Memo: start of the assembly cell project

We need a floor-standing, enclosed automated assembly cell that presses brass plugs into aluminium sleeves. Our customers are small component factories that now do this at a hand press. They have one operator to fill pallets and one fitter with hand tools. We expect to build ten cells a year, at a build cost below €45,000 each.

**Work.** The sleeve is 36 mm outside, 24 mm inside and 30 mm high. The plug is 30 mm long, with a 36 mm head and a 24 mm spigot. Pressing needs 2,000 N. Handling must carry 2 kg of parts. A loaded pallet weighs up to 5 kg and measures 400 x 300 mm to suit the customers' trolley, which couples to the front at two points, 660 mm apart and 124 mm above the floor. Pallets enter and leave at this end, and the next one must be able to wait while the cell works.

**Place.** The cell gets a dry indoor bay of 2.6 x 1.7 m under a 2.7 m ceiling, measured at rest and without supply lines. It must pass a 1,050 mm wide passage, weigh no more than 750 kg, and be rolled in by hand. The operator's panel must be readable from the loading end and from the left side.

**Supply.** Three-phase 200 V, 1.2 kW at most, and air at 0.5 MPa.

**Safety.** Distances at the openings follow ISO 13855, with a hand speed of 2,000 mm/s. Loss of power or air must not drop a pallet or a part.

We build special machines. We can't machine a frame after it has been welded, and ten a year pays for no moulds.

# The design

**What the brief turns into**

The loads are small except at the press. The hard points are the narrow passage, pallets that enter and leave at one end, and precise units on a frame that stays as welded.

**Getting pallets in and out**

1. *Two tracks, one above the other.* A 400 mm lane with its stands is 510 mm wide. Two lanes side by side, sharing the middle posts, take 980 mm, and the guard's corner posts make that 1,060 mm. The passage is 1,050 mm. Stacked, they fit a base 900 mm wide.

2. *Gravity instead of belts.* Belts would add two motors with their controls, and the cost aim rules against that. Both tracks slope 3 degrees, the upper inward and the lower outward. A 5 kg pallet is pushed by 5 x 9.81 x sin 3° = 2.6 N. Every second wheel has a viscous brake, so six braked wheels lie under a pallet. At 6 mN m on a 19 mm radius they take 1.9 N at 0.16 m/s, so the heaviest pallet settles near 0.2 m/s. Acetal guides leave a lane of 402 mm. Air stoppers reach about 15 mm into it and hold a pallet back.

3. *A shuttle that carries a lift.* The handler could work at the track ends instead, but it would then travel 800 mm to the press, not 350 mm, with its head close behind the openings. So a fork takes the pallet off the upper track, brings it back 450 mm under the handler, and later lowers it on to the other track. That takes 356 mm of the lift's 450 mm stroke.

4. *Distance to the light curtains.* With 0.1 s to stop, ISO 13855 asks for 2,000 x 0.1 = 200 mm. With the shuttle forward, the pallet's edge stays 225 mm behind the beams. For this the light curtains stand 20 mm in front of the track stands. Close against them, an overrun to the shuttle's buffers would leave 192 mm.

**One screw axis, used twice**

5. Shuttle and lift share one design: a 16 x 10 ball screw, a 200 W servo without gearing, and two size 15 rails 140 mm apart.
   - Thrust is 0.9 x 0.64 x 2π / 0.01 = 360 N.
   - The lift raises about 11 kg of its own parts and 5 kg of pallet, or 157 N. That is 0.25 N m at the screw, against a 1.3 N m brake.
   - The shuttle moves about 34 kg. Stopping from 400 mm/s in 0.07 s takes 34 x 5.7 = 194 N.
   - That stop, with the fork's overhang, tips the shuttle's table by about 160 N m. Over 80 mm of carriage pitch and two rails this is 1 kN a carriage, against 11.4 kN.

6. The beds are 15 mm aluminium 6061, routed with both rail seats in one set-up. Bearing blocks and motor plate are set true to the rails, then reamed and dowelled.

7. Four hardened 10 mm pins rise through the fork into the pallet's bushes. Their cylinder has an end lock that keeps them up without air.

**Pressing 2,000 N above a welded frame**

8. *An air cylinder.* The screw axis gives 360 N, so an electric press would need a drive of its own. A bore of 100 mm gives 0.5 x 7,854 = 3,927 N, or 3,142 N after a fifth for friction. An 80 mm bore would give 2,011 N, with no reserve for losses in the air units.

9. *A closed frame.* Two 30 mm tie rods of C45 join two 25 mm aluminium plates, so the bridge carries only the press's weight. Taken as a centre load over 280 mm, 3,927 N gives 275 N m. The crown is 120 mm deep, to take the cylinder's screws. Through the 90 mm left beside the ram's bore that is 29 MPa.

10. *Levelling elements.* The bridge can't be machined after welding. The press and the handler's seat therefore stand on elements that adjust from 26 to 31 mm.

**Handling two parts at once**

11. Three bought ball screw axes travel 400, 300 and 150 mm. Two grippers at 70 mm, the pallet's pitch, take a sleeve and its plug together.

12. The handler's cross beam stands on one rail. A second would need another levelled seat. At the far end about 8 kg hangs 480 mm out and bends the 80 x 100 x 6 mm beam by 0.015 mm (FL³/3EI, I = 2.8 million mm⁴). The price is about 70 N m of roll on the X carriage.

13. The gripper jaws are nylon, printed from powder, because forty a year pays for no mould. A socket fits over each finger. The grippers close by air, with a spring behind it. A 1 mm rubber pad in each jaw's seat doubles the grip of bare nylon.

**Base, guard and panel**

14. The base is welded from 100 x 60 x 3 mm steel tube under a 10 mm deck. At 750 kg, four castors would carry 188 kg each and are rated 180 kg. Six carry 125 kg each, but only on a flat floor. Each shares a plate with a levelling foot.

15. The guard is 40 mm aluminium profile with 5 mm polycarbonate. Five panes lift off over studs, each with a coded switch. The control cabinet closes the rear.

16. A panel fixed to the guard would face one side only, so it hangs from an arm above the roof. Some 9 kg at 765 mm, with the tube, gives 80 N m, or 26 MPa in the 35 mm hollow post of S355.

**How each family is made**

- Tube and profile: sawn; the frames are welded, the guard is screwed.
- Brackets, cabinet, boxes and covers: laser-cut, most of them bent. Inside bend radii equal the sheet's thickness.
- Beds, tables, fork and pallet: routed. Blocks, risers and press plates: milled.
- Pins, ram, nest and tie rods: turned.
- Panes: routed. Guides and lane liners: sawn from strip, then counterbored on the router; the strip behind the splash shield is only drilled.
- Bought: servos and drives, screws, rails, handler axes, cylinders, valves, light curtains, controls and lubricator.

**Leads and hoses**

Four energy chains feed the shuttle, lift, handler X and handler Y. The lift's chain stands on bent angles, clear of the nearby screw heads. A small board in the front box gathers the two pallet sensors and four more front units into one lead. The panel's leads run inside its arm.

**Order of assembly**

1. Weld and paint the base; fit feet and castors.
2. Shim the shuttle level on the deck; add lift, fork and locator.
3. Bolt down the bridge; level press and handler.
4. Erect the stands and hang the tracks.
5. Add guard frames, cabinet, air plate and front units.
6. Fit the fixed panes and the arm, lay the leads, close the lift-off panes and test every stop.

For service, the fitter lifts off a pane after undoing its screws.

**Check against the brief**

- Pressing 2,000 N: met by calculation, with 0.8 x 0.5 x 7,854 = 3,142 N at the full 0.5 MPa. For 2,000 N, 0.32 MPa at the cylinder is enough. To be tested.
- 2 kg of parts: the Z axis gives 360 N for about 40 N of load. The X carriage's roll has to be checked against the bought axis's rating. To be tested.
- 5 kg pallet: met; the lift's load is 157 N against 360 N of thrust.
- Pallet and trolley: met; the brackets sit 660 mm apart at 124 mm.
- Next pallet waits: met, held about 80 mm outside the beams.
- Bay: met with the panel parked at the left, about 2,280 x 1,475 mm of the 2,600 x 1,700 mm. Swung straight to the front, the panel makes the length about 2,650 mm. Ceiling: met, 2,411 mm under 2,700 mm.
- Passage: met, 948 mm against 1,050 mm, with the arm swung forward.
- Mass: estimated at 590 kg by groups, where 750 kg is allowed, but it may come nearer 650 kg. To be weighed.
- Rolled in by hand: missed on an uneven floor. If all six castors share the load evenly, each carries 125 kg. If only three touch, one stands alone on its side and carries about half of 750 kg, or 375 kg, against a rating of 180 kg. The castors must be rated for that, and the supplier has to say whether such a castor fits the 74 mm under the foot plates. The pushing effort is to be tested.
- Panel: met. It faces the front when parked, and turns 75 degrees toward the left side.
- 1.2 kW: motors rated 900 W and 185 W of 24 V load make 1,085 W before losses. That leaves 115 W for the losses of motors, drives and power supply, which have to be worked out. If they are higher, the controller must limit how many axes run at once. To be tested.
- ISO 13855: 225 mm against 200 mm at the end of the stroke, and 212 mm if the shuttle overruns to its buffers, which leaves 12 mm for their give. The curtain's 0.01 s and 0.07 s of braking leave 0.02 s for the safety controller, whose response has to be confirmed. If the sum passes 0.1 s, the curtains must stand further forward. To be tested, with the stopping time measured.
- Loss of power or air: brakes hold both vertical axes, with 1.3 N m against 0.25 N m at the lift and 0.32 N m against 0.03 N m at handler Z. On the spring alone a gripper with its rubber pads holds 2 x 60 x 0.4 = 48 N, against 20 N for 2 kg. Bare nylon, at 0.2, would hold 24 N. To be tested, with oily parts too.
- Cost: not costed. Bought units, made parts and assembly hours must be priced against the €45,000 before release. Gravity tracks, the shared screw axis and bought handler axes serve it.
- Loading height: missed for a short operator, as the upper track loads at about 1.56 m. The base's posts must be 200 mm shorter, which brings it to 1.36 m; the trolley's room under the tracks has to be worked out first.
- Collisions: open. Only the controller keeps fork, tracks, handler and press apart, and a wrong move could knock a pallet or a part loose. Its interlocks must be worked out for each pair before release, then tried at low speed.

Trade-offs that I accept:
- Work passing through the beams holds the drives stopped until it is clear.
- The lubricator feeds the ball nuts of shuttle and lift only.

**High pallets and weak castors**

The model that follows has neither the stronger castors nor the shorter base posts. Both changes hold up its release.

design.py (build123d, millimetres) builds the pieces and their assembly, and ends with product, the parts list, where each made piece names the folder of its shop programs. Its other words: bodies: what moves as one, the first standing still; joins: how the copies of a body hold; joints: a tree, each at 0 in the pose drawn; stops: copies that meet at the end of a range; couples: gears, screws, belts and cables; cables: drawn only; order: each copy with the way it comes from, and how far; show: about six seconds of the product at work; beside: lies by the product; carries: the load of its use; yearly: how many are made in a year; spec: the ratings, loads, sizes and flows of such a product; drives: what moves each axis; tools: tool points with their payload; tolerances: datums, sizes and fits that matter, by piece. Part 1 of 5:

FILE: design.py
"""Automated assembly cell: two gravity tracks, a pallet shuttle and lift, a three-axis handler and a press in a glazed guard."""
import math
from collections import defaultdict
from contextlib import contextmanager

from build123d import *


# ---- Base
WIDTH, LENGTH, DECK = 900, 1800, 550  # footprint, top of the deck
HALF = WIDTH / 2
TUBE_A, TUBE_B, TUBE_WALL, TUBE_R = 60, 100, 3, 5  # hollow section EN 10219
DECK_T, BASE_LOW = 10, 90
BASE_POSTS = (415, 905, 1385)
FOOT_X, FOOT_PITCH = HALF - TUBE_A / 2, 110  # a foot and a castor share each foot plate
FOOT_PLATE, FOOT_END = (70, 196, 16), 45
FEET = ((FOOT_END, 1), (985, -1), (LENGTH - FOOT_END, -1))  # foot, side of its castor
CASTOR_H, CASTOR_HOLES = 70, 48
DOCK_X, DOCK_Z, DOCK_PAD, DOCK = 330, 124, (70, 70, 10), (60, 46, 34)
DECK_WINDOW = (700, 190)  # under the cabinet

# ---- Guard
BAR, SLOT, LIP, SLOT_DEEP, CORE = 40, 8.2, 4.5, 12.2, 6.8  # profile 40, slot 8
ROOF, STEP_TOP, GUARD_END = 2180, 1920, 1490
SIDE = HALF - BAR / 2
POST_Y = (BAR / 2, 470, 940, GUARD_END - BAR / 2)
SILL_Z, HEAD_Z, STEP_Z = DECK + BAR / 2, ROOF - BAR / 2, STEP_TOP - BAR / 2
STEP_X, JAMB_X = -180, -250
DOOR_LOW, DOOR_HIGH, PANE_SPLIT = 880, 1740, 1365
AIR_RAIL, APRON_RAIL, SHORT_RAIL, LINTEL_RAIL = 910, 1060, 1420, 1750
PANE_T, PANE_HOLE, PANE_GAP, EAR = 5, 7.5, 12, 24
STUD_NECK, STUD_HEAD = 12, 17  # a lift-off pane hangs by its upper ears on two studs
PULL, PULL_CUT = (66, 126), (50, 110)
DOOR_PULLS, BAY_PULLS = 210, 305
BAY_PANE_H, HIGH_PANE_H = HEAD_Z - PANE_SPLIT - 2, STEP_Z - DOOR_HIGH - PANE_GAP
LOW_PANE_H, DOOR_PANE_H = DOOR_LOW - SILL_Z - 2 * PANE_GAP, DOOR_HIGH - DOOR_LOW - 2 * PANE_GAP
STEP_PANE = (SIDE + STEP_X - 2, POST_Y[1] - BAR / 2 - 2, ROOF - STEP_TOP - PANE_T - 2)
PANE_SWITCH, MAGNET, MAGNET_GAP, MAGNET_DROP = (25, 50, 16), (13, 48, 26), 4, 140  # on each pane that has pulls
LEAN_Y, LEAN = 990, 8  # the pane that has been lifted off
SHEET, THIN, THICK, HEAVY = 2, 1.5, 3, 5
ARM_PLATE = (140, 160, 10)

# ---- Front
AIR_PLATE, AIR_NOTCH, AIR_SCREW_X, AIR_SCREW_Z = (WIDTH - 2 * BAR, 376), (130, 33), 258, (640, 865)
PANEL_BLOCK = (32, 24, 28)
AIR_Z = DECK + 2 + AIR_PLATE[1] / 2
AIR_LINE, AIR_OUT = 700, 42  # height of the air units' bore, and its distance from the plate
FILTER_X, MODULE = -302, 62
APRON_H, APRON_LOW, LEFT_APRON = 143, AIR_RAIL + BAR / 2 + 2, (193, 114)
LINTEL, LINTEL_X = (375, 78, 30), 68
BOX_PLATE, BOX_PLATE_AT = (600, 345, 6), (145, 1907)
TOP_PANE, TOP_PANE_AT, TOP_PORT, SENSOR_PORT = (560, 92), (125, 2128), (320, 2106), (-192, 1830)
JUNCTION, JUNCTION_AT, BOX_PORT, BOX_GLAND_X = (280, 260, 95), (85, 1940), (0, -85), -40
LID_PLAY = 0.5  # a side
BOARD, BOARD_HOLES, STANDOFF = (120, 80, 1.6), (108, 68), 10
BOARD_R, TERMINAL_PITCH, TERMINAL_ROW = 3, 12, 32
PUMP_PLATE, PUMP_PLATE_Z = (210, 430, 6), 1660
PUMP_AT, OIL_PORT, DISTRIBUTOR, DISTRIBUTOR_X = (-380, 1520), (-305, 1830), (24, 84, 22), -346
SHIELD, SHIELD_AT, SHIELD_STRIP = (200, 205), (-222, 1683), (24, 205, 8)  # the strip holds the shield clear of the light curtain
HOOD, HOOD_AT = (44, 104, 92), (265, -16)
AERIAL_X, AMPLIFIER_AT = (-28, 355), (-118, 1980)
CLIP_REACH, CLIP_OUT, CLIP_X, CLIP_Z = 32, 11, 95, (1894, 2088)
DUMP_X, MANIFOLD_AT, SWITCHES_AT, HOSE_HOLE = 25, (280, 712), ((62, 868), (-170, 822)), (228, 862)
TUBE_HOLE, AIR_INLET, DECK_PORT = (185, 800), (-385, 832), (-350, 130)

# ---- Tracks; heights from the wheels' axes, widths from the lane's middle
LANE, SLOPE = 30, 3
UPPER_Z, LOWER_Z = 1522, 1180
UPPER_SPAN, LOWER_SPAN = (-312, 542), (-425, 555)
WHEEL_D, WHEEL_W, WHEEL_PITCH, WHEEL_IN = 38, 12, 50, 13
UPPER_WHEELS = range(-290, UPPER_SPAN[1] - WHEEL_D // 2, WHEEL_PITCH)
LOWER_WHEELS = range(-365, LOWER_SPAN[1] - WHEEL_D // 2, WHEEL_PITCH)
TRACK_BAR, TRACK_WALL, TRACK_R, TRACK_X, TRACK_TOP = (30, 40), 4, 6, 200, -30
RAIL_X, RAIL_TOP = 209, 32
GUIDE, GUIDE_Y, GUIDE_BEVEL, GUIDE_LEAD = (480, 30, 8), 285, 60, 5
LINER, LINER_LEAD = (340, 22, GUIDE[2]), 2.5  # carries the guides' 402 lane on over the loading stretch
LINER_Y, LINER_Z = GUIDE_Y - (GUIDE[0] + LINER[0]) / 2, RAIL_TOP - LINER[1] / 2
RAIL_HOLE = 7  # round an M4: each wheel rail is set to the fork's lane by 1.5 either way
SHUTTER, SHUTTER_Y, SHUTTER_PANE_H = (364, 88, 32), 32, 145  # they close the lower and the upper track's mouth to 3 under the pallet
END_STOP, BUMPER = (64, 100, 6), (30, 40, 10)
STOPPER_Y, STOPPER_Z, STOPPER_STROKE = -60, 38, 25
STOPPER_PLATE, STOPPER_PAD, STOPPER_NECK, STOPPER_WAY = (44, 126, 12), (36, 12), (14, 8), 42
STAND_X, STAND_Y, STAND_TOP = TRACK_X + TRACK_BAR[0] / 2 + BAR / 2, (60, 400), (1682, 1490)
CURTAIN_OUT = 20  # from the stands' front posts to the bars
CURTAIN, CURTAINS = 30, {"Lower": (280, 1228), "Upper": (240, 1559)}  # guarded height and its middle: from apron rail to tie, and from tie to lintel
PALLET_SENSOR, SENSOR_Y = (32, 24, 12), {"upper": 470, "lower": 150}
RELEASE_SHELF, RELEASE_T, RELEASE_Y, RELEASE_X = (95, 105, 70), 4, -165, 216
TIE, TIE_Z = (2 * STAND_X + BAR, 60, 25), 1405
LEAD_GAP = 5  # beside each stand post, for tubes and leads
RIGHT_PANE_W = HALF - LANE - STAND_X - BAR / 2 - LEAD_GAP

# ---- Screw axis of shuttle and lift; lengths from the thrust bearing, heights from the bed
STROKE, LEAD, THREAD_L, SCREW_Z = 450, 10, 680, 32
MOTOR_FACE, BED_END, BED_W, PLATE_T = -88, 700, 200, 15
GAUGE, RAIL_W, RAIL_L, RAIL_PITCH, CARRIAGE_H, CARRIAGE_HOLES, CARRIAGE_PITCH = 140, 15, 640, 60, 28, 26, 80  # profile rail 15
RAIL_SEAT = (18, 2)  # a milled groove; its inner wall is the rail's shoulder
TABLE_L, TABLE_AT, RISER, RISER_LIP = 150, 113, (34, 32), (4, 3)
MID_STROKE = TABLE_AT + STROKE / 2
TABLE_Z = CARRIAGE_H - RAIL_SEAT[1] + RISER[1]
TABLE_TOP = TABLE_Z + PLATE_T
EDGE_HOLES = (-66, 0, 66)
DOWEL, DOWEL_SPAN = (6, 20), 70
BLOCK, BLOCK_SCREWS, CAP_HOLES, CAP_T = (170, 57, 20), 100, 34, 4
MOTOR_PLATE, MOTOR_FOOT = (64, 64, 16), (106, 20)
NUT_BLOCK, NUT_FACE, NUT_D, NUT_PCD = (90, 50, 30), -20, 28, 38
BEARING, NIP = (12, 28, 8), 0.2  # 7001 and 6001; the pair stands proud of its seat, so that the cap clamps it
BUFFER, BUFFER_Z = (20, 25), TABLE_Z - RISER[1] / 2
LIMIT_AT, LIMIT_HEAD = (STROKE + TABLE_L) / 2 + 2, 16  # the riser starts to cover a switch 2 past the stroke, and trips it short of the buffer at 13
SERVO_200, SERVO_100 = (60, 50, 70, 14, 30), (40, 30, 46, 8, 25)  # flange, pilot, bolt circle, shaft, shaft length

# ---- Fork and pallet
STATION, FORK_TOP, CHEEK_T = 830, 1560, 10  # with the shuttle forward the pallet stays 225 behind the beams (ISO 13855: 2000 mm/s x 0.1 s)
FORK, FORK_BACK = (240, 300), 170
SHUTTLE_Y = STATION + 290
SHUTTLE_TOP = DECK + PLATE_T + TABLE_TOP
COLUMN_Y = STATION + FORK_BACK + TABLE_TOP
LIFT_Z = SHUTTLE_TOP + BED_END - TABLE_AT
RIB_H = 530
PALLET, POCKET, PART_PITCH = (400, 300, 10), 7, 70
PIN_D, PIN_L, PIN_GRID, PIN_PLATE, LOCATOR_STROKE = 10, 113, (160, 140), (184, 164, 10), 25
BUSH_D = 14
WORK_D, WORK_H, SPIGOT_D, SPIGOT_H, PILOT_H = 36, 30, 24, 12, 5
SEAT_Z = FORK_TOP + PALLET[2] - POCKET
CHAIN_X, TROUGH, TROUGH_Y, CHAIN_Z = -270, (70, 125, 640), 940, 820
CHAIN_D, CHAIN_END, CHAIN_FLOOR = 30, (32, 38, 36), 7
CHAIN_UP = CHAIN_FLOOR + CHAIN_D / 2
HOIST_FIXED, HOIST_MOVING = (COLUMN_Y, 940), (STATION + FORK_BACK - 55, 1175)  # the ends of the lift's chain
HOIST_OUT, CHAIN_ANGLE, ANGLE_SCREWS = 30, (34, 34, 50), (18, 9)  # its middle stands off rib and cheek, clear of their screw heads

# ---- Bridge and press
BRIDGE_X, BRIDGE_Y, BRIDGE_TOP, BRIDGE_T, LIFT_NOTCH = 360, (1145, 1390), 1270, 6, (340, 22)
COLUMN_FOOT, KNEE, VALVE_PAD, VALVES_Z = (90, 160, 10), 120, (70, 170, 6), 960
GANTRY_Y, GANTRY_SPAN, GANTRY_TOP, GANTRY_PAD = 560, (435, BRIDGE_Y[0] + TUBE_B / 2), 1645, (90, 600, 12)
LEVELLER, GANTRY_SEAT, SEAT_SCREWS = (32, 28.5), (100, 600, 15), (56, 190)  # handler and press stand on levelling elements, clear of the welded pads
PRESS_PLATE, PRESS_CROWN, PRESS_PAD, NEST = (340, 100, 25), (340, 120, 25), (160, 110, 10), (70, 18)
ANVIL_TOP = SEAT_Z + POCKET - NEST[1]
PEDESTAL_TOP = ANVIL_TOP - PRESS_PLATE[2] - LEVELLER[1] - PRESS_PAD[2]
TIE_ROD, TIE_ROD_X, PUNCH, PRESS_STROKE = (30, 200), 140, (25, 60), 100  # the plug is home 4 before the stroke ends

# ---- Handler
WIDE_AXIS = dict(w=86, h=56, axis=31, wall=11, floor=10, block=80, screw=15, journal=12, bearing=28, bracket=82, motor=SERVO_200, coupling=(30, 35))
SLIM_AXIS = dict(w=60, h=42, axis=21, wall=8, floor=8, block=60, screw=12, journal=8, bearing=22, bracket=66, motor=SERVO_100, coupling=(20, 26))
X_STROKE, Y_STROKE, Z_STROKE, Z_LEAD, OVERRUN = 400, 300, 150, 5, 10
Z_RAISED = 50  # carrying height
CROSS_BEAM, BEAM_R, CROSS_SPAN = (80, 100, 6), 2, (-255, 400)
ADAPTER, HEAD_PLATE = (80, 190, 12), (150, 136, 10)
GRIPPER, JAW_STROKE, JAW_REACH, JAW_DROP, JAW_T, JAW_X = (64, 40, 64), 7, 110, 35, 13, 20
FINGER, FINGER_X, FINGER_OUT = 12, 26, 25
GRIPPER_PORTS, PINION_R = (14, 34), 4
JAW_PAD = (1, 18)  # thickness, height
GRIP_Z = SEAT_Z + WORK_H - 8
WIDE_HOLES, SLIM_HOLES = (50, 36), (40, 30)  # in the carriages
TOOL_Y = (BRIDGE_Y[0] + STATION - PART_PITCH / 2) / 2  # midway between the nest and the far row
HEAD_Y = TOOL_Y - JAW_REACH
HEAD_LOOM_Y = HEAD_Y + 14  # the grippers' leads come down between the Z axis and the press's crown
Z_BASE, Z_THRUST, ADAPTER_DROP = HEAD_Y - HEAD_PLATE[2] - SLIM_AXIS["h"], 1894, 31
BEAM_Y = Z_BASE - ADAPTER[2] - WIDE_AXIS["h"] - CROSS_BEAM[0] / 2
X_BASE = GANTRY_TOP + GANTRY_PAD[2] + LEVELLER[1] + GANTRY_SEAT[2]
BEAM_Z = X_BASE + WIDE_AXIS["h"] + CROSS_BEAM[1] / 2
BEAM_TOP = BEAM_Z + CROSS_BEAM[1] / 2
CROSS_CHAIN_Y, MAST = BEAM_Y + 20, (40, 154, 96)  # the chain passes 15 behind the guard's hanger
MAST_FOOT = BEAM_Z - ADAPTER_DROP + ADAPTER[1] / 2 - 18

# ---- Compact cylinders ISO 21287 (16: stopper type, with a thicker rod): body, length less stroke, hole pitch, thread, rod, rod's shoulder
CYLINDER = {16: (29, 35, 18, 4, 10, 4.5), 32: (47, 44, 32.5, 6, 12, 7), 100: (113.5, 67, 89, 10, 25, 10)}

# ---- Arm and pendant
PIPE, PIPE_WALL = 48.3, 3.2  # 1 1/2 inch pipe
ARM_X, ARM_Y, ARM_Z, ARM_REACH, ARM_RANGE = -130, 55, 2380, 765, (-30, 150)
ELBOW_R, ELBOW_MOUTH, ELBOW_D, BEAD_D = 30, 56, 56, 62
SWIVEL, SWIVEL_RECESS, SWIVEL_COLLAR, ARM_BUSH, THRUST_T = (62, 70), 8, 12, (35, 39, 20), 1.5
STOP_PIN, STOP_PIN_Z, FRICTION_SCREW = (10, 22), 7.5, (8, 25)
POST_SEAT = ROOF + ARM_PLATE[2] + SWIVEL[1] - SWIVEL_COLLAR + THRUST_T
PENDANT, PENDANT_AT = (300, 290, 90), (-826, 1555)
PENDANT_TOP = PENDANT_AT[1] + PENDANT[1] / 2
COUPLING_H, COUPLING_SOCKET, PENDANT_SWING = 66, 30, 45
SCREEN_AT, SCREEN_CUT, BEZEL = (28, 31), (182, 132), (214, 164, 8)
BUTTON_Z, BUTTON_PITCH, LAMP_AT, LAMP_PITCH = -89, 68, (-113, 80), 25
GRIP_PORT = (-110, -100)  # in the lid
HANGER_SCREWS = 120  # either side of the coupling; they tie the case's top wall to the lid

# ---- Cabinet
CABINET = (WIDTH, 1550, LENGTH - GUARD_END)
CABINET_Z = DECK + CABINET[1] / 2
DOOR, DOOR_Z, DOOR_LAP, DOOR_SWING = (860, 1200, 19), 1290, 30, 185
HINGE_OFF, HINGE_PITCH, LATCH_X = 10, 800, 375
BACKPLATE, SPACER = (740, 1080, 6), (30, 16)
DIN_L, DUCT, DUCT_Z = 660, (660, 40, 60), (1550, 1300, 1010)
VENT, VENTS = 92, ((-220, -440), (220, 440))
DRIVE_X, DRIVE_Z = (-220, -100, 20, 140, 260), 1160
RAIL_UNITS = {
    1680: (("Controller", -220), ("Io module", -100), ("Io module", -20), ("Io module", 60), ("Safety relay", 140), ("Safety controller", 230)),
    1425: (("Power supply", -200), ("Circuit protector", -140), ("Contactor", 20), ("Contactor", 100), ("Main breaker", 220)),
    890: (("Terminal strip", -150), ("Terminal strip", 0), ("Terminal strip", 150)),
}
STRIP = (148, 68, 52)
SUPPLY_EARTH, DRIVE_EARTHS = -184, (-176, -60, 20, 100, 140)  # their earth ways on the terminal strips
TRAY, TRAY_X, TIE_HOLE = (80, 30), 250, 5.5
MAIN_SWITCH, MAIN_SWITCH_AT, REAR_STOP_AT = (64, 48, 60), (1720, 1425), (1610, 1425)  # plate, screw pitch, depth; in the right side
SIDE_COVER, SIDE_COVER_AT, CABINET_CLIP = (220, 226), (1670, 1194), (1775, 1970)
MAINS_PORT, EARTH_X, EARTH_Z, DOOR_EARTH, EARTH_WASHER = (1660, 620), 120, 790, (-350, 1380), 0.7
PORTS = {"valves": (-315, 600), "lift": (CHAIN_X, 600), "shuttle": (LANE, 670), "front": (HOSE_HOLE[0], 600), "X": (BRIDGE_X, 1900), "handler": (TRAY_X - 16, 2040), "roof": (TRAY_X + 22, 2040)}

PITCH = {3: 0.5, 4: 0.7, 5: 0.8, 6: 1, 8: 1.25, 10: 1.5, 12: 1.75, 16: 2}
CLEAR = {3: 3.4, 4: 4.5, 5: 5.5, 6: 6.6, 8: 9, 10: 11}
SINK = {3: 6.5, 4: 8, 5: 10, 6: 11, 8: 14, 10: 18}
CAP_HEAD = {3: (5.5, 2.5), 4: (7, 3), 5: (8.5, 4), 6: (10, 5), 8: (13, 6), 10: (16, 8)}  # ISO 4762: head, key
BUTTON_HEAD = {4: (7.6, 2.2, 2.5), 5: (9.5, 2.75, 3), 6: (10.5, 3.3, 4)}  # ISO 7380: head, height, key
WASHER = {4: (12, 1), 6: (18, 1.6)}  # ISO 7093

STEEL, SHEET_STEEL, STAINLESS, ALU, PROFILE, POM = "mild steel S235", "steel DC01", "stainless steel 304", "aluminium 6061-T6", "aluminium 6063-T6", "acetal (POM)"
STRONG_STEEL, SHEET_ALU = "structural steel S355", "aluminium 5052-H32"
CREAM, WHITE, SILVER, BRIGHT, BLACK = "#e4e3c8 paint", "#eceee2 paint", "anodised aluminium", "stainless steel", "black plastic"
SMOKED, BLUE = "#59627a clear", "#1c2a96 plastic"

X, Y, Z = Vector(1, 0, 0), Vector(0, 1, 0), Vector(0, 0, 1)
STANDING = (Align.CENTER, Align.CENTER, Align.MIN)
CUT = Mode.SUBTRACT
BOTH = (-1, 1)


# ================================================================ Features that the pieces share
PIECES = {}
HOLES = defaultdict(dict)  # each piece's hole series; the fastenings further down place them


def at(origin, up=Z, along=None):
    """A place with its z along up; on a wall its x is level and its y points upward."""
    return Location(Plane(origin, x_dir=along if along is not None else X if abs(up.Z) > 0.9 else Z.cross(up), z_dir=up))


def grid(dx, dy, x=0, y=0):
    return sorted({(x + i * dx / 2, y + j * dy / 2) for i in BOTH for j in BOTH})


def title(maker):
    return maker.__name__.removeprefix("make_").replace("_", " ").capitalize()


def made(material, finish, **more):
    def enter(maker):
        PIECES[title(maker)] = {"folder": maker.__name__.removeprefix("make_"), "material": material, "finish": finish, **more}
        return maker
    return enter


def bought(name, material, finish, grams, **more):
    def enter(maker):
        PIECES[title(maker)] = {"bought": name, "material": material, "finish": finish, "grams": grams, **more}
        return maker
    return enter


def thread(male, d, pitch, z0, z1):
    return [{"male": male, "d": d, "pitch": pitch, "from": [0, 0, z0], "to": [0, 0, z1]}]


def slab(w, h, t, origin=(0, 0, 0), r=0, mode=Mode.ADD):
    """Extrudes a rectangle, centred on origin, by t along z."""
    with BuildSketch(Plane(origin)) as outline:
        RectangleRounded(w, h, r) if r else Rectangle(w, h)
    extrude(outline.sketch, amount=t, mode=mode)


def boss(d, length, origin=(0, 0, 0), way=Z, mode=Mode.ADD):
    with Locations(at(origin, way)):
        Cylinder(d / 2, length, align=STANDING, mode=mode)


def bore(d, length, origin=(0, 0, 0), way=Z):
    boss(d, length, origin, way, CUT)


def lead_in(d, mouth=(0, 0, 0), way=Z, size=0.5):
    with Locations(at(mouth, way)):
        Cone(d / 2 + size, d / 2, size, align=STANDING, mode=CUT)


def hexagon(flats, height, z=0, mode=Mode.ADD):
    with BuildSketch(Plane.XY.offset(z)) as outline:
        RegularPolygon(flats / 2, 6, major_radius=False)
    extrude(outline.sketch, amount=height, mode=mode)


def prism(corners, t, r=0, plane=Plane.XY, mode=Mode.ADD):
    with BuildSketch(plane) as outline:
        Polygon(*corners, align=None)
        if r:
            fillet(outline.vertices(), r)
    extrude(outline.sketch, amount=t, dir=plane.z_dir, mode=mode)


def turned(profile, mode=Mode.ADD):
    """Revolves (radius, z) corners about z."""
    with BuildSketch(Plane.XZ) as section:
        Polygon(*profile, align=None)
    revolve(section.sketch, Axis.Z, mode=mode)


def sector(r0, r1, z0, z1, start, sweep, mode=Mode.ADD):
    with BuildSketch(Plane.XZ.rotated((0, 0, start))) as section:
        Polygon((r0, z0), (r1, z0), (r1, z1), (r0, z1), align=None)
    revolve(section.sketch, Axis.Z, sweep, mode=mode)


def hollow_section(w, h, length, wall=TUBE_WALL, r=TUBE_R):
    slab(w, h, length, r=r)
    slab(w - 2 * wall, h - 2 * wall, length, r=max(r - wall, 0), mode=CUT)


def folded(path, t, width, plane=Plane.YZ):
    """Sheet with square bends of radius t: path is one face of it, and the metal lies to its left."""
    path = [Vector(*p) for p in path]
    ways = [(b - a).normalized() for a, b in zip(path, path[1:])]
    left = [Z.cross(way) * t for way in ways]
    other = [path[0] + left[0], *(p + a + b for p, a, b in zip(path[1:], left, left[1:])), path[-1] + left[-1]]
    with BuildSketch(plane) as section:
        Polygon(*path, *other[::-1], align=None)
        for k, (a, b) in enumerate(zip(ways, ways[1:]), 1):
            outer, inner = (path[k], other[k]) if a.cross(b).Z > 0 else (other[k], path[k])
            fillet(section.vertices().sort_by_distance(inner)[0], t)
            fillet(section.vertices().sort_by_distance(outer)[0], 2 * t)
    extrude(section.sketch, amount=width / 2, both=True)


def channel(across, deep, t, width, plane=Plane.YZ):
    folded([(-across / 2, deep), (-across / 2, 0), (across / 2, 0), (across / 2, deep)], t, width, plane)


def tray(w, h, deep, t):
    """Four flanges with relieved corners; above the reliefs the flanges close up to a seam."""
    relief, seam = 2 * t + 0.5, t + 0.2
    channel(h, deep, t, w - 2 * relief)
    channel(w, deep, t, h - 2 * relief, Plane.XZ)
    for s in BOTH:
        slab(w - 2 * seam, t, deep - relief - t, (0, s * (h - t) / 2, relief + t))
        slab(t, h - 2 * seam, deep - relief - t, (s * (w - t) / 2, 0, relief + t))


def screw_holes(piece):
    """Cuts the piece's hole series: clearance holes, counterbores, reamed and tapped holes."""
    series = defaultdict(list)
    for kind, d, depth, mouth, way in HOLES[piece].values():
        series[kind, d, depth].append(at(mouth, way, Plane((0, 0, 0), z_dir=way).x_dir))
    for (kind, d, depth), places in series.items():
        with Locations(*places):
            Cylinder(d / 2, depth, align=STANDING, mode=CUT)
            if kind in ("blind", "dowel"):  # the drill runs on past the tap or the reamer
                core, deep = ((d - PITCH[d]) / 2, depth + 2 * PITCH[d]) if kind == "blind" else ((d - 0.2) / 2, depth)
                Cylinder(core, deep, align=STANDING, mode=CUT)
                with Locations((0, 0, deep)):
                    Cone(core, 0, 0.6 * core, align=STANDING, mode=CUT)


def tie_holes(points, way=Z):
    for point in points:
        bore(TIE_HOLE, HEAVY, point, way)


def plate(piece, w, h, t, r=0):
    with BuildPart() as part:
        slab(w, h, t, r=r)
        screw_holes(piece)
    return part.part


def tube(piece, length):
    with BuildPart() as part:
        hollow_section(TUBE_A, TUBE_B, length)
        screw_holes(piece)
    return part.part


def ring(inside, outside, height, piece=None):
    with BuildPart() as part:
        boss(outside, height)
        bore(inside, height)
        screw_holes(piece)
    return part.part


def strut(piece, length):
    """A length of slotted profile, which is sold anodised."""
    face, lip, floor = BAR / 2, BAR / 2 - LIP, BAR / 2 - SLOT_DEEP
    groove = [(floor, 6.6), (11.7, 10.2), (lip, 10.2), (lip, SLOT / 2), (face + 1, SLOT / 2)]
    with BuildPart() as part:
        with BuildSketch():
            RectangleRounded(BAR, BAR, 2.5)
            with PolarLocations(0, 4):
                Polygon(*[(u, -v) for u, v in groove], *groove[::-1], align=None, mode=CUT)
            with GridLocations(30.2, 30.2, 2, 2):
                Rectangle(6, 6, mode=CUT)
            Circle(CORE / 2, mode=CUT)
        extrude(amount=length)
        screw_holes(piece)
    return part.part


def ears(span, height):
    """Screw places of a side pane; those of neighbouring panes interleave on one slot, and the door pane has a fifth."""
    return [(s * span / 2, j * (max(height / 2 - 54, 40) - s * 22)) for s in BOTH for j in BOTH] + [(span / 2, 0)] * (height == DOOR_PANE_H)


def side_pane(piece, bay, height, pulls=0):
    span = POST_Y[bay + 1] - POST_Y[bay]
    with BuildPart() as part:
        with BuildSketch() as outline:
            Rectangle(span - 2 * PANE_GAP, height)
            with Locations(*[(u - math.copysign(5, u), v) for u, v in ears(span, height)]):
                Rectangle(30, EAR)
            if pulls:
                with Locations(*grid(pulls, 0)):
                    Rectangle(*PULL_CUT, mode=CUT)
            fillet(outline.vertices(), 4)
        extrude(amount=PANE_T)
        screw_holes(piece)
    return part.part


def hexagon_nut(d, flats, high):
    with BuildPart() as part:
        hexagon(flats, high)
        turned([(d / 2, 0), (0.48 * flats, 0), (0.6 * flats, 0.07 * flats), (0.6 * flats, high - 0.07 * flats), (0.48 * flats, high), (d / 2, high)], Mode.INTERSECT)
    return part.part


def make_cap_screw(d, length):
    head, key = CAP_HEAD[d]
    with BuildPart() as part:
        turned([(0, -length), (0.4 * d, -length), (d / 2, 0.1 * d - length), (d / 2, 0), (head / 2, 0), (head / 2, 0.9 * d), (head / 2 - 0.1 * d, d), (0, d)])
        hexagon(key, d, 0.45 * d, CUT)
    return part.part


def make_button_screw(d, length):
    head, high, key = BUTTON_HEAD[d]
    with BuildPart() as part:
        turned([(0, -length), (0.4 * d, -length), (d / 2, 0.1 * d - length), (d / 2, 0), (head / 2, 0), (head / 2, 0.2 * high), (0.4 * head, 0.65 * high), (0.62 * key, high), (0, high)])
        hexagon(key, high, 0.4 * high, CUT)
    return part.part


def make_washer_screw(d, length):
    """A button head screw with a large captive washer; the origin is under the washer."""
    outside, t = WASHER[d]
    with BuildPart() as part:
        boss(outside, t)
        with Locations((0, 0, t)):
            add(make_button_screw(d, length))
    return part.part


# ================================================================ Base
@made(STEEL, CREAM)
def make_base_corner_post():
    return tube("Base corner post", DECK - DECK_T - BASE_LOW)


@made(STEEL, CREAM)
def make_base_post():
    return tube("Base post", DECK - DECK_T - BASE_LOW - 2 * TUBE_B)


@made(STEEL, CREAM)
def make_base_lower_rail():
    return tube("Base lower rail", LENGTH - 2 * TUBE_B)


@made(STEEL, CREAM)
def make_base_upper_rail():
    return tube("Base upper rail", LENGTH - 2 * TUBE_B)


@made(STEEL, CREAM)
def make_base_cross_rail():
    return tube("Base cross rail", WIDTH - 2 * TUBE_A)


@made(STEEL, CREAM)
def make_deck():
    with BuildPart() as part:
        slab(WIDTH, LENGTH, DECK_T, r=TUBE_R)
        slab(*DECK_WINDOW, DECK_T, (0, GUARD_END / 2 - 10, 0), 20, CUT)
        screw_holes("Deck")
    return part.part


@made(STEEL, CREAM)
def make_foot_plate():
    return plate("Foot plate", *FOOT_PLATE)


@made(STEEL, CREAM)
def make_docking_pad():
    return plate("Docking pad", *DOCK_PAD, r=3)


@made(STEEL, "#c0202a paint")
def make_docking_bracket():
    w, h, out = DOCK
    with BuildPart() as part:
        channel(w, out, THICK, h, Plane.XZ)
        bore(10, w, (-w / 2, 0, out - 11), X)  # for the coupling pin of the pallet trolley
        screw_holes("Docking bracket")
    return part.part


@bought("hole plug 12 mm, red", "pa6", "red plastic", 1)
def make_vent_plug():
    with BuildPart() as part:
        turned([(0, -7), (5.5, -7), (6.4, -TUBE_WALL), (6, -TUBE_WALL), (6, 0), (8, 0), (7, 2), (0, 2)])
        bore(9.6, 7, way=-Z)
        slab(3, 14, -7, mode=CUT)
    return part.part


@bought("levelling foot M16 x 80, steel base 64, 800 kg", "steel", "blackened steel", 420, threads=thread(True, 16, 2, 35, 115))
def make_levelling_foot():
    with BuildPart() as part:
        turned([(0, 0), (32, 0), (32, 10), (28, 17), (13, 26), (8, 26), (8, 114), (7, 115), (0, 115)])
        hexagon(24, 9, 26)
    return part.part


@bought("ISO4032 M16", "steel", "blackened steel", 34)
def make_foot_nut():
    return hexagon_nut(16, 24, 14.8)


@bought("ISO4032 M4", "steel", "zinc steel", 0.8)
def make_nut_m4():
    return hexagon_nut(4, 7, 3.2)


@bought("ISO4032 M5", "steel", "zinc steel", 1.3)
def make_nut_m5():
    return hexagon_nut(5, 8, 4.7)


@bought("ISO4032 M6", "steel", "zinc steel", 2.4)
def make_nut_m6():
    return hexagon_nut(6, 10, 5.2)


@bought("ISO4032 M8", "steel", "zinc steel", 5)
def make_nut_m8():
    return hexagon_nut(8, 13, 6.8)


@bought("hexagon weld nut DIN 929 M4", "mild steel", "steel", 1.3, threads=thread(False, 4, PITCH[4], 0, 3.5))
def make_weld_nut():
    return hexagon_nut(4, 9, 3.5)


CASTOR = "heavy low swivel castor, top plate 60 x 60, 50 x 24 polyurethane, 180 kg"


@bought(CASTOR, "steel", "blackened steel", 260)
def make_castor_fork():
    with BuildPart() as part:
        slab(60, 60, 3, r=5)
        boss(40, 13)
        for y in (-13, 16):
            prism([(-14, 10), (14, 10), (28, 42), (28, 52), (12, 52)], 3, plane=Plane.XZ.offset(-y))
        boss(8, 38, (20, -19, CASTOR_H - 25), Y)
        screw_holes("Castor fork")
    return part.part


@bought(CASTOR, "pa6", BLACK, 60)
def make_castor_wheel():
    with BuildPart() as part:
        boss(50, 24, (20, -12, CASTOR_H - 25), Y)
        fillet(part.edges().filter_by(GeomType.CIRCLE), 3)
        bore(8.1, 24, (20, -12, CASTOR_H - 25), Y)
    return part.part


# ================================================================ Guard
@made(PROFILE, SILVER)
def make_front_left_post():
    return strut("Front left post", STEP_TOP - DECK)


@made(PROFILE, SILVER)
def make_front_right_post():
    return strut("Front right post", ROOF - DECK)


@made(PROFILE, SILVER)
def make_rear_post():
    return strut("Rear post", ROOF - DECK)


@made(PROFILE, SILVER)
def make_step_post():
    return strut("Step post", ROOF - DECK - BAR)


@made(PROFILE, SILVER)
def make_middle_post():
    return strut("Middle post", ROOF - DECK - 2 * BAR)


@made(PROFILE, SILVER)
def make_side_sill():
    return strut("Side sill", GUARD_END - 2 * BAR)


@made(PROFILE, SILVER)
def make_left_head_rail():
    return strut("Left head rail", POST_Y[3] - POST_Y[1] - BAR)


@made(PROFILE, SILVER)
def make_right_head_rail():
    return strut("Right head rail", GUARD_END - 2 * BAR)


@made(PROFILE, SILVER)
def make_bay_rail():
    return strut("Bay rail", POST_Y[1] - POST_Y[0] - BAR)


@made(PROFILE, SILVER)
def make_front_sill():
    return strut("Front sill", WIDTH - 2 * BAR)


@made(PROFILE, SILVER)
def make_cross_rail():
    return strut("Cross rail", WIDTH - 2 * BAR)


@made(PROFILE, SILVER)
def make_roof_rail():
    return strut("Roof rail", WIDTH - 2 * BAR)


@made(PROFILE, SILVER)
def make_jamb():
    return strut("Jamb", STEP_Z - APRON_RAIL - BAR)


@made(PROFILE, SILVER)
def make_short_rail():
    return strut("Short rail", SIDE + JAMB_X - BAR)


@made(PROFILE, SILVER)
def make_lintel_rail():
    return strut("Lintel rail", SIDE - JAMB_X - BAR)


@made(PROFILE, SILVER)
def make_step_rail():
    return strut("Step rail", SIDE + STEP_X)


@made(PROFILE, SILVER)
def make_top_corner_post():
    return strut("Top corner post", ROOF - STEP_TOP)


@made(PROFILE, SILVER)
def make_top_hanger():
    return strut("Top hanger", ROOF - STEP_TOP)


@made(PROFILE, SILVER)
def make_top_front_rail():
    return strut("Top front rail", SIDE - STEP_X - BAR)


@made(PROFILE, SILVER)
def make_stand_front_post():
    return strut("Stand front post", STAND_TOP[0] - DECK)


@made(PROFILE, SILVER)
def make_stand_rear_post():
    return strut("Stand rear post", STAND_TOP[1] - DECK)


@made(PROFILE, SILVER)
def make_stand_sill():
    return strut("Stand sill", STAND_Y[1] - STAND_Y[0] - BAR)


@made("PC", SMOKED)
def make_low_pane():
    return side_pane("Low pane", 0, LOW_PANE_H)


@made("PC", SMOKED)
def make_door_pane():
    return side_pane("Door pane", 0, DOOR_PANE_H, DOOR_PULLS)


@made("PC", SMOKED)
def make_high_pane():
    return side_pane("High pane", 0, HIGH_PANE_H)


@made("PC", SMOKED)
def make_front_bay_pane():
    return side_pane("Front bay pane", 0, BAY_PANE_H)


@made("PC", SMOKED)
def make_access_pane():
    return side_pane("Access pane", 1, BAY_PANE_H, BAY_PULLS)


@made("PC", SMOKED)
def make_rear_bay_pane():
    return side_pane("Rear bay pane", 2, BAY_PANE_H)


@made("PC", "#b06a8e clear")
def make_step_front_pane():
    return plate("Step front pane", STEP_PANE[0] - PANE_T, STEP_PANE[2], PANE_T, 4)


@made("PC", SMOKED)
def make_step_side_pane():
    return plate("Step side pane", STEP_PANE[1] - PANE_T, STEP_PANE[2], PANE_T, 4)


@made("PC", SMOKED)
def make_step_roof_pane():
    return plate("Step roof pane", *STEP_PANE[:2], PANE_T, 4)


@made("PC", SMOKED)
def make_rear_roof_pane():
    return plate("Rear roof pane", WIDTH, GUARD_END - POST_Y[1] - 2, PANE_T, 4)


@made("PC", "clear")
def make_left_front_pane():
    return plate("Left front pane", PUMP_PLATE[0], SHORT_RAIL - APRON_RAIL - BAR, PANE_T, 4)


@made("PC", SMOKED)
def make_right_front_pane():
    return plate("Right front pane", RIGHT_PANE_W, LINTEL_RAIL - APRON_RAIL - 4, PANE_T, 4)


@made("PC", "clear")
def make_top_front_pane():
    return plate("Top front pane", *TOP_PANE, PANE_T, 4)


@made("PC", SMOKED)
def make_front_roof_pane():
    w, d, u, v = HALF - STEP_X + BAR / 2, POST_Y[1] - 1, ARM_PLATE[0] + 2, ARM_PLATE[1] + 2
    with BuildPart() as part:
        prism([(u, BAR - 4), (w, BAR - 4), (w, d), (0, d), (0, v), (u, v)], PANE_T, 4)
        screw_holes("Front roof pane")
    return part.part


@bought("hammer nut with spring leaf for profile 40, slot 8, M6, steel", "mild steel", "zinc steel", 4.6, threads=thread(False, 6, 1, 2.2, -5))
def make_hammer_nut():
    with BuildPart() as part:
        for length, height in ((19, -5), (7.8, 2.2)):
            with BuildSketch() as plan:
                Rectangle(7.8, length)
                fillet([v for v in plan.vertices() if v.X * v.Y > 0], 3.5)
            extrude(amount=height)
        prism([(-9.5, 3), (-9.5, -2.5), (-7, -5), (7, -5), (9.5, -2.5), (9.5, 3)], 10, plane=Plane.YZ.offset(-5), mode=Mode.INTERSECT)
        bore(6, 10, (0, 0, -6))
    return part.part


@bought("die-cast corner bracket 40 x 40 for slot 8", "aluminium", "aluminium", 45)
def make_corner_bracket():
    with BuildPart() as part:
        prism([(0, 0), (BAR, 0), (BAR, 5), (5, BAR), (0, BAR)], 30, plane=Plane.XY.offset(-15))
        slab(BAR, BAR, 22, (5 + BAR / 2, 5 + BAR / 2, -11), mode=CUT)
        screw_holes("Corner bracket")
    return part.part


@bought("panel fixing block for profile 40, M6", "aluminium", "aluminium", 48)
def make_panel_block():
    w, h, t = PANEL_BLOCK
    with BuildPart() as part:
        slab(w, h, t, ((BAR - w) / 2, 0, 0), 2)
        screw_holes("Panel block")
    return part.part


@bought("hanging stud M6 x 10, neck 12, head 17", "stainless steel", BRIGHT, 12, threads=thread(True, 6, PITCH[6], 0, -10))
def make_hanging_stud():
    neck, head, gap = STUD_NECK / 2, STUD_HEAD / 2, PANE_T + 0.5
    with BuildPart() as part:
        turned([(0, -10), (3, -10), (3, 0), (neck, 0), (neck, gap), (head, gap), (head, gap + 2), (head - 1, gap + 3), (0, gap + 3)])
        hexagon(5, -4, gap + 3, CUT)
    return part.part


@bought("screw-down cable clip for a 14 mm bundle, M6", "pa6", "white plastic", 4)
def make_cable_clip():
    with BuildPart() as part:
        slab(CLIP_REACH + 12, 14, 3, (CLIP_REACH / 2 - 2, 0, 0), 2)
        boss(2 * CLIP_OUT - 2, 12, (CLIP_REACH, -6, CLIP_OUT), Y)
        bore(14, 12, (CLIP_REACH, -6, CLIP_OUT), Y)
        screw_holes("Cable clip")
    return part.part


@bought("snap-in recessed pull 126 x 66 for 5 mm panels", "ABS", "white plastic", 30)
def make_pull():
    w, h = PULL_CUT
    with BuildPart() as part:
        slab(*PULL, 3, r=6)
        slab(w - 0.4, h - 0.4, -18, r=4)
        slab(w - 4, h - 4, -16, r=2, mode=CUT)
        slab(26, 84, 3, r=6, mode=CUT)
        for s in BOTH:  # barbs
            prism([(s * (w / 2 - 1), -PANE_T), (s * (w / 2 + 0.5), -PANE_T), (s * (w / 2 - 1), -PANE_T - 8)], 20, plane=Plane.XZ.offset(-10))
    return part.part


@bought("coded safety switch for guard panes, 24 V, 2 channels", "pa6", "yellow plastic", 60)
def make_pane_switch():
    return lugged("Pane switch", *PANE_SWITCH, 5)


@bought("coded magnet for a safety switch, safe on to 8 mm, two M4 inserts", "pa6", "#30343c plastic", 30)
def make_pane_magnet():
    return plate("Pane magnet", *MAGNET, r=2)


# ================================================================ Front
def lugged(piece, w, h, deep, lug=3):
    """The case of a unit that is screwed down through a lug above and below it."""
    with BuildPart() as part:
        slab(w, h, deep, r=2)
        chamfer(part.edges().group_by(Axis.Z)[-1], 1)
        slab(min(w, 30), h + 32, lug, r=2)
        screw_holes(piece)
    return part.part


@made(SHEET_STEEL, WHITE)
def make_air_plate():
    x, y = AIR_PLATE[0] / 2, AIR_PLATE[1] / 2
    half = [(x, -y), (x, y - AIR_NOTCH[1]), (x - AIR_NOTCH[0], y - AIR_NOTCH[1]), (x - AIR_NOTCH[0], y)]
    with BuildPart() as part:
        prism(half + [(-u, v) for u, v in half[::-1]], SHEET, 3)
        screw_holes("Air plate")
    return part.part


@made(STAINLESS, BRIGHT)
def make_apron():
    return plate("Apron", HALF - BAR - JAMB_X, APRON_H, SHEET, 3)


@made(STAINLESS, BRIGHT)
def make_left_apron():
    return plate("Left apron", *LEFT_APRON, SHEET, 3)


@made(STAINLESS, BRIGHT)
def make_lintel_cover():
    w, h, deep = LINTEL
    with BuildPart() as part:
        folded([(-h / 2, deep), (-h / 2, 0), (h / 2, 0)], SHEET, w)
        screw_holes("Lintel cover")
    return part.part


@made(STAINLESS, BRIGHT)
def make_sensor_hood():
    w, h, deep = HOOD
    with BuildPart() as part:
        folded([(-h, 0), (0, 0), (0, deep)], SHEET, w)
        slab(3, h - 20, SHEET, (0, -h / 2, 0), 1, CUT)  # shows the lamps of the light curtain behind it
        screw_holes("Sensor hood")
    return part.part


@made(SHEET_ALU, SILVER)
def make_box_plate():
    """Its tongue closes the guard between the lintel and the step rail, as far as the jamb."""
    x, y, jamb, step = BOX_PLATE[0] / 2, BOX_PLATE[1] / 2, BOX_PLATE_AT[0] - JAMB_X + 15, STEP_TOP - BAR - 2 - BOX_PLATE_AT[1]
    with BuildPart() as part:
        prism([(-x, -y), (jamb, -y), (jamb, step), (x, step), (x, y), (-x, y)], BOX_PLATE[2], 3)
        screw_holes("Box plate")
    return part.part


@made(SHEET_ALU, SILVER)
def make_pump_plate():
    return plate("Pump plate", *PUMP_PLATE, r=3)


@made("PC", "#2a62b0 clear")
def make_splash_shield():
    return plate("Splash shield", *SHIELD, PANE_T, 4)


@made(POM, "white plastic")
def make_shield_strip():
    return plate("Shield strip", *SHIELD_STRIP)


def lid(piece, w, h):
    """A shallow tray that drops into the mouth of a case, flush with it."""
    with BuildPart() as part:
        tray(w - 2 * (SHEET + LID_PLAY), h - 2 * (SHEET + LID_PLAY), 22, SHEET)
        screw_holes(piece)
    return part.part


@made(SHEET_STEEL, CREAM)
def make_junction_box():
    with BuildPart() as part:
        tray(*JUNCTION, SHEET)
        screw_holes("Junction box")
    return part.part


@made(SHEET_STEEL, WHITE)
def make_junction_lid():
    return lid("Junction lid", *JUNCTION[:2])


@made("FR4", "green plastic")
def make_sensor_board():
    return plate("Sensor board", *BOARD, BOARD_R)


@bought("hexagon standoff M3 x 10, male to female, brass", "brass", "brass", 2, threads=thread(True, 3, 0.5, 0, -6))
def make_standoff():
    with BuildPart() as part:
        hexagon(5.5, STANDOFF)
        boss(3, 6, way=-Z)
        screw_holes("Standoff")
    return part.part


AMPLIFIER = "wireless sensor receiver and amplifier with display and two knobs, 24 V 3 W"


@bought(AMPLIFIER, "ABS", "#dcdce6 plastic", 250)
def make_amplifier():
    return lugged("Amplifier", 62, 156, 40)


@bought(AMPLIFIER, "ABS", BLACK, 5)
def make_amplifier_knob():
    with BuildPart() as part:
        turned([(0, 0), (9, 0), (8, 12), (0, 12)])
    return part.part


@bought(AMPLIFIER, "PC", "#c0206a plastic", 5)
def make_amplifier_display():
    return plate(None, 34, 16, 2, 1)


@bought("photoelectric sensor, diffuse, 24 V 30 mA", "ABS", BLACK, 50)
def make_photo_sensor():
    with BuildPart() as part:
        add(lugged("Photo sensor", 28, 32, 30, 5))
        boss(14, 3, (0, 0, 30))
    return part.part


PUMP = "electric lubricator for ball screws and guides, 24 V 20 W, 0.7 litre"


@bought(PUMP, "aluminium", "#30343c paint", 1400)
def make_lubricator_pump():
    with BuildPart() as part:
        slab(90, 120, 80, r=8)
        slab(124, 50, 3, r=4)
        boss(56, 14, (0, 0, 80))
        bore(44, 3, (0, 0, 91))
        boss(44, 55, (45, 25, 50), X)
        boss(12, 14, (-20, -60, 40), -Y)
        screw_holes("Lubricator pump")
    return part.part


@bought(PUMP, "PC", "#1f7fe0 clear", 150)
def make_lubricator_tank():
    with BuildPart() as part:
        turned([(0, 0), (39, 0), (39, 96), (37, 100), (36, 200), (33, 200), (34, 4), (0, 4)])
        for r, z in ((39, 21), (36.3, 174)):  # ribs at the lowest and the highest oil level
            turned([(r - 1, z - 2), (r + 1.2, z - 2), (r + 1.2, z + 2), (r - 1, z + 2)])
    return part.part


@bought(PUMP, "ABS", "#22304a plastic", 40)
def make_lubricator_cap():
    with BuildPart() as part:
        turned([(0, 0), (37, 0), (37, 14), (22, 22), (22, 36), (0, 36)])
    return part.part


@bought(PUMP, "steel", "chrome", 30)
def make_lubricator_gauge():
    with BuildPart() as part:
        turned([(0, -3), (22, -3), (22, 0), (28, 0), (28, 3), (26, 5), (22, 5), (21, -1), (3, -1), (3, 2), (0, 2)])
        slab(2, 17, 2, (0, 9, -1))
    return part.part


@bought("oil metering block, 4 outlets for 4 mm tube, two plugged", "brass", "chrome", 180)
def make_oil_distributor():
    w, h, deep = DISTRIBUTOR
    with BuildPart() as part:
        add(lugged("Oil distributor", w, h, deep, 5))
        for k in range(-2, 3):
            boss(10, 18, (-w / 2, 16 * k, deep / 2 + 3), -X)
    return part.part


@bought("rod aerial 2.4 GHz on a screw-down base", "ABS", "#241c2c plastic", 70)
def make_aerial():
    with BuildPart() as part:
        slab(60, 28, 5, r=6)
        turned([(0, 5), (13, 5), (13, 20), (8, 32), (5.5, 34), (4.5, 142), (0, 144)])
        screw_holes("Aerial")
    return part.part


SERVICE = "air service unit G3/8: filter, mist separator, regulator with gauge, pressure switch 24 V, lockable hand valve"


@bought(SERVICE, "aluminium", "#d8d2c8 paint", 1100)
def make_service_unit():
    with BuildPart() as part:
        boss(24, 5 * MODULE + 2, (-45, 0, AIR_OUT), X)
        for k in range(3):
            slab(53, 44, 53, (k * MODULE, 0, AIR_OUT - 26.5), 5)
        for k in (0.5, 2.7):  # spacers with wall lugs
            slab(8, 44, AIR_OUT + 22, (k * MODULE, 0, 0))
            slab(20, 84, 3, (k * MODULE, 52, 0), 3)
        slab(40, 40, 40, (3.7 * MODULE, 0, AIR_OUT - 20), 5)
        boss(20, 20, (3.7 * MODULE, -20, AIR_OUT), -Y)
        screw_holes("Service unit")
    return part.part


@bought(SERVICE, "aluminium", "#8a8878 paint", 90)
def make_filter_bowl():
    with BuildPart() as part:
        turned([(0, 0), (24, 0), (24, 12), (22, 14), (22, 92), (14, 106), (0, 106)])
        with Locations((0, 0, 54)), PolarLocations(22, 4, 45):  # sight windows
            Box(6, 10, 64, mode=CUT)
    return part.part


@bought(SERVICE, "pa6", BLACK, 10)
def make_drain_cock():
    with BuildPart() as part:
        turned([(0, 0), (12, 0), (12, 22), (8, 26), (8, 36), (0, 36)])
    return part.part


@bought(SERVICE, "pa6", "#383840 plastic", 10)
def make_filter_indicator():
    with BuildPart() as part:
        turned([(0, 0), (13, 0), (13, 10), (10, 12), (10, 32), (6, 38), (0, 38)])
    return part.part


@bought(SERVICE, "pa6", BLACK, 40)
def make_regulator_knob():
    with BuildPart() as part:
        turned([(0, 0), (22, 0), (22, 24), (19, 28), (18, 62), (0, 62)])
        with Locations((0, 0, 48)), PolarLocations(19, 10):
            Box(4, 3, 30, mode=CUT)
    return part.part


@bought(SERVICE, "pa6", BLACK, 30)
def make_line_switch():
    return plate(None, 22, 24, 54, 3)


@bought(SERVICE, "steel", "chrome", 60)
def make_gauge():
    with BuildPart() as part:
        turned([(0, 0), (21, 0), (21, 18), (18, 18), (18, 15), (3, 15), (3, 17), (0, 17)])
        slab(2, 15, 1, (0, 8, 15))
    return part.part


DUMP = "soft-start dump valve 3/2 G3/8 with silencer, solenoid 24 V 2 W"


@bought(DUMP, "aluminium", "#9a9a84 paint", 650)
def make_dump_valve():
    with BuildPart() as part:
        slab(84, 70, 70, r=14)
        slab(120, 18, 3, (0, -24, 0), 3)
        boss(46, 8, (0, 0, 70))
        boss(24, 116, (-60, 0, AIR_OUT), X)
        slab(56, 44, 50, (22, -76, 14), 10)
        boss(20, 24, (8, -33, AIR_OUT), -Y)
        screw_holes("Dump valve")
    return part.part


@bought(DUMP, "pa6", BLACK, 120)
def make_dump_solenoid():
    with BuildPart() as part:
        slab(92, 40, 36, (10, 55, AIR_OUT - 10), 4)
        slab(20, 26, 24, (46, 88, AIR_OUT - 4), 3)
    return part.part


@bought(DUMP, "HDPE", "white plastic", 15)
def make_silencer():
    with BuildPart() as part:
        turned([(0, 0), (7, 0), (7, 8), (11, 10), (11, 62), (0, 64)])
    return part.part


@bought("digital pressure switch, 24 V 40 mA", "ABS", "#8c8c90 plastic", 90)
def make_pressure_switch():
    with BuildPart() as part:
        add(lugged("Pressure switch", 46, 50, 34))
        slab(18, 36, 1, (8, 0, 33), mode=CUT)
    return part.part


def manifold(piece, stations):
    with BuildPart() as part:
        add(lugged(piece, 70, 26 * stations + 30, 26))
        for k in range(stations):
            y = 26 * (k - (stations - 1) / 2)
            slab(84, 22, 28, (7, y, 26), 2)
            boss(8, 3, (18, y, 54))
            boss(8, 6, (-35, y, 36), -X)  # socket for the cylinder's two reed switches
            for v in BOTH:
                boss(10, 10, (-35, y + 6 * v, 13), -X)
    return part.part


FRONT_VALVES = "valve terminal with supply regulator, 7 stations 5/2, 24 V 0.4 W each, 14 sensor inputs, multipole plug, push-in ports 4 mm, supply 8 mm"


@bought(FRONT_VALVES, "aluminium", "#e8e4dc paint", 1000)
def make_front_manifold():
    with BuildPart() as part:
        add(manifold("Front manifold", 7))
        slab(28, 42, 36, (-21, 119, 20), 4)
    return part.part


@bought(FRONT_VALVES, "pa6", BLACK, 5)
def make_manifold_knob():
    with BuildPart() as part:
        turned([(0, 0), (11, 0), (10, 14), (0, 14)])
    return part.part


@bought("valve terminal, 4 stations 5/2 with detent, 24 V 0.4 W each, 8 sensor inputs, multipole plug, push-in ports 4 mm, second station 6 mm, supply 8 mm", "aluminium", "#24242c paint", 600)
def make_bridge_manifold():
    return manifold("Bridge manifold", 4)


def grommet_ring(wall):
    with BuildPart() as part:
        turned([(12, 2), (12, -wall - 3), (15, -wall - 3), (16.5, -wall), (15, -wall), (15, 0), (18, 0), (17, 2)])
    return part.part


@bought("rubber grommet for a 30 mm hole in 2 mm sheet, bore 24", "rubber", "black rubber", 6)
def make_grommet():
    return grommet_ring(SHEET)


@bought("rubber grommet for a 30 mm hole in 1.5 mm sheet, bore 24", "rubber", "black rubber", 6)
def make_cabinet_grommet():
    return grommet_ring(THIN)


@bought("rubber grommet for a 30 mm hole in 10 mm plate, bore 24", "rubber", "black rubber", 8)
def make_deck_grommet():
    return grommet_ring(DECK_T)


@bought("rubber grommet for a 30 mm hole in 6 mm plate, bore 24", "rubber", "black rubber", 7)
def make_plate_grommet():
    return grommet_ring(PUMP_PLATE[2])


def bulkhead(passage):
    with BuildPart() as part:
        turned([(0, -12), (10, -12), (10, 0), (11, 0), (11, 16), (8, 20), (0, 20)])
        hexagon(24, 5)
        bore(passage, 32, (0, 0, -12))
    return part.part


@bought("cable gland M20 x 1.5 with strain relief clamp", "pa6", "grey plastic", 12, threads=thread(True, 20, 1.5, -0.5, -12))
def make_mains_gland():
    return bulkhead(12.2)


@bought("cable gland M20 x 1.5, nickel-plated", "brass", "chrome", 30, threads=thread(True, 20, 1.5, -0.5, -12))
def make_box_gland():
    return bulkhead(6.2)


@bought("push-in bulkhead union M20 x 1.5 for 10 mm hose", "brass", "chrome", 40, threads=thread(True, 20, 1.5, -0.5, -12))
def make_air_inlet():
    return bulkhead(10.2)

@bought("panel nut M20 x 1.5", "brass", "chrome", 7, threads=thread(False, 20, 1.5, 0, 5))
def make_gland_nut():
    with BuildPart() as part:
        hexagon(24, 5)
        bore(20, 5)
    return part.part


@bought("earth ring terminal M6, 6 mm2", "copper", "tin", 2)
def make_earth_lug():
    with BuildPart() as part:
        slab(24, 12, 1, (6, 0, 0), 5)
        boss(6, 10, (12, 0, 3.2), X)
        screw_holes("Earth lug")
    return part.part


@bought("serrated lock washer DIN 6798 A 6.4", "spring steel", "zinc steel", 0.3)
def make_earth_washer():
    return ring(6.4, 11, EARTH_WASHER)


@bought("weld stud ISO 13918 M6 x 10", "mild steel", "copper", 2.5, threads=thread(True, 6, 1, 1, 10))
def make_earth_stud():
    with BuildPart() as part:
        turned([(0, 0), (3.75, 0), (3.75, 1), (3, 1), (3, 10), (0, 10)])
    return part.part


@made(STAINLESS, BRIGHT)
def make_cable_tray():
    with BuildPart() as part:
        channel(*TRAY, SHEET, POST_Y[3] - POST_Y[1] + BAR - 10, Plane.XZ)
        tie_holes([(x, y, 0) for y in range(-450, 451, 150) for x in (-28, 0, 28)])
        screw_holes("Cable tray")
    return part.part


# ================================================================ Arm and pendant
@made(STEEL, "#80685c paint")
def make_arm_plate():
    with BuildPart() as part:
        slab(*ARM_PLATE, r=5)
        bore(50, ARM_PLATE[2], (ARM_X - STEP_X + (BAR - ARM_PLATE[0]) / 2, ARM_Y - ARM_PLATE[1] / 2, 0))
        screw_holes("Arm plate")
    return part.part


@made(STRONG_STEEL, "#80685c paint")
def make_swivel_housing():
    d, h = SWIVEL
    with BuildPart() as part:
        boss(d, h)
        bore(ARM_BUSH[1], h)
        bore(50, SWIVEL_RECESS)
        bore(50, SWIVEL_COLLAR, (0, 0, h), -Z)
        lead_in(ARM_BUSH[1], (0, 0, SWIVEL_RECESS))
        lead_in(ARM_BUSH[1], (0, 0, h - SWIVEL_COLLAR), -Z)
        slab(2 * d, d, SWIVEL_COLLAR, (0, (d - STOP_PIN[0]) / 2, h - SWIVEL_COLLAR + 2), mode=CUT)  # the stop pin sweeps this half
        screw_holes("Swivel housing")
    return part.part


@made(STRONG_STEEL, WHITE)
def make_arm_post():
    r, top, groove = ARM_BUSH[0] / 2 - 0.025, ARM_Z - ELBOW_R - POST_SEAT, SWIVEL_RECESS + SWIVEL_COLLAR - SWIVEL[1] - THRUST_T - 0.1
    with BuildPart() as part:
        turned([(12.5, groove - 6), (r - 1, groove - 6), (r, groove - 5), (r, 0), (PIPE / 2, 0), (PIPE / 2, top - 1), (PIPE / 2 - 1, top), (12.5, top)])
        turned([(16.5, groove - 1.6), (20, groove - 1.6), (20, groove), (16.5, groove)], CUT)  # groove DIN 471
        screw_holes("Arm post")
    return part.part


@made(STEEL, WHITE)
def make_arm_tube():
    return ring(PIPE - 2 * PIPE_WALL, PIPE, ARM_REACH - 2 * ELBOW_R)


@made(STEEL, WHITE)
def make_drop_tube():
    return ring(PIPE - 2 * PIPE_WALL, PIPE, ARM_Z - ELBOW_R - PENDANT_TOP - COUPLING_H + COUPLING_SOCKET, "Drop tube")


@bought("socket-weld elbow 90 degrees for 48.3 pipe", "mild steel", "#c4b8b4 paint", 770)
def make_elbow():
    socket = ELBOW_MOUTH - ELBOW_R
    with BuildPart() as part:
        with BuildSketch(Plane.YZ.offset(ELBOW_R)):
            Circle(ELBOW_D / 2)
            Circle(PIPE / 2 - PIPE_WALL, mode=CUT)
        revolve(axis=Axis((ELBOW_R, ELBOW_R, 0), -Z), revolution_arc=90)
        for way in (X, Y):
            boss(ELBOW_D + 2, socket, way * ELBOW_R, way)
            boss(BEAD_D, 6, way * ELBOW_MOUTH, -way)
            bore(PIPE + 0.2, socket, way * ELBOW_R, way)
    return part.part


@bought("wrapped bronze bush 35 x 39 x 20", "bronze", "bronze", 36)
def make_arm_bush():
    return ring(*ARM_BUSH)


@bought("bronze thrust washer 36 x 49 x 1.5", "bronze", "bronze", 11)
def make_thrust_washer():
    return ring(36, 49, THRUST_T)


def circlip(groove, outside, t):
    with BuildPart() as part:
        sector(groove / 2, outside / 2, 0, t, 15, 330)
    return part.part


@bought("shaft circlip DIN 471 35 x 1.5, groove 33 x 1.6", "spring steel", "blackened steel", 4, flexible=True)
def make_arm_circlip():
    return circlip(33, 43, 1.5)


@bought("slotted spring pin ISO 8752 10 x 22, heavy duty, 70 kN", "spring steel", "blackened steel", 8)
def make_stop_pin():
    """Drawn as fitted; it is 10.5 to 10.8 across when free."""
    d, length = STOP_PIN
    with BuildPart() as part:
        boss(d, length)
        chamfer(part.edges().filter_by(GeomType.CIRCLE), 1)
        bore(d - 4, length)
        slab(d, 1.2, length, (d / 2, 0, 0), mode=CUT)
    return part.part


@bought("set screw with brass tip M8 x 25", "steel", "blackened steel", 8, threads=thread(True, 8, PITCH[8], 0, -23))
def make_friction_screw():
    d, length = FRICTION_SCREW
    with BuildPart() as part:
        turned([(0, -length), (3, -length), (3, 2 - length), (d / 2, 2 - length), (d / 2, 0), (0, 0)])
        hexagon(4, -4, mode=CUT)
    return part.part
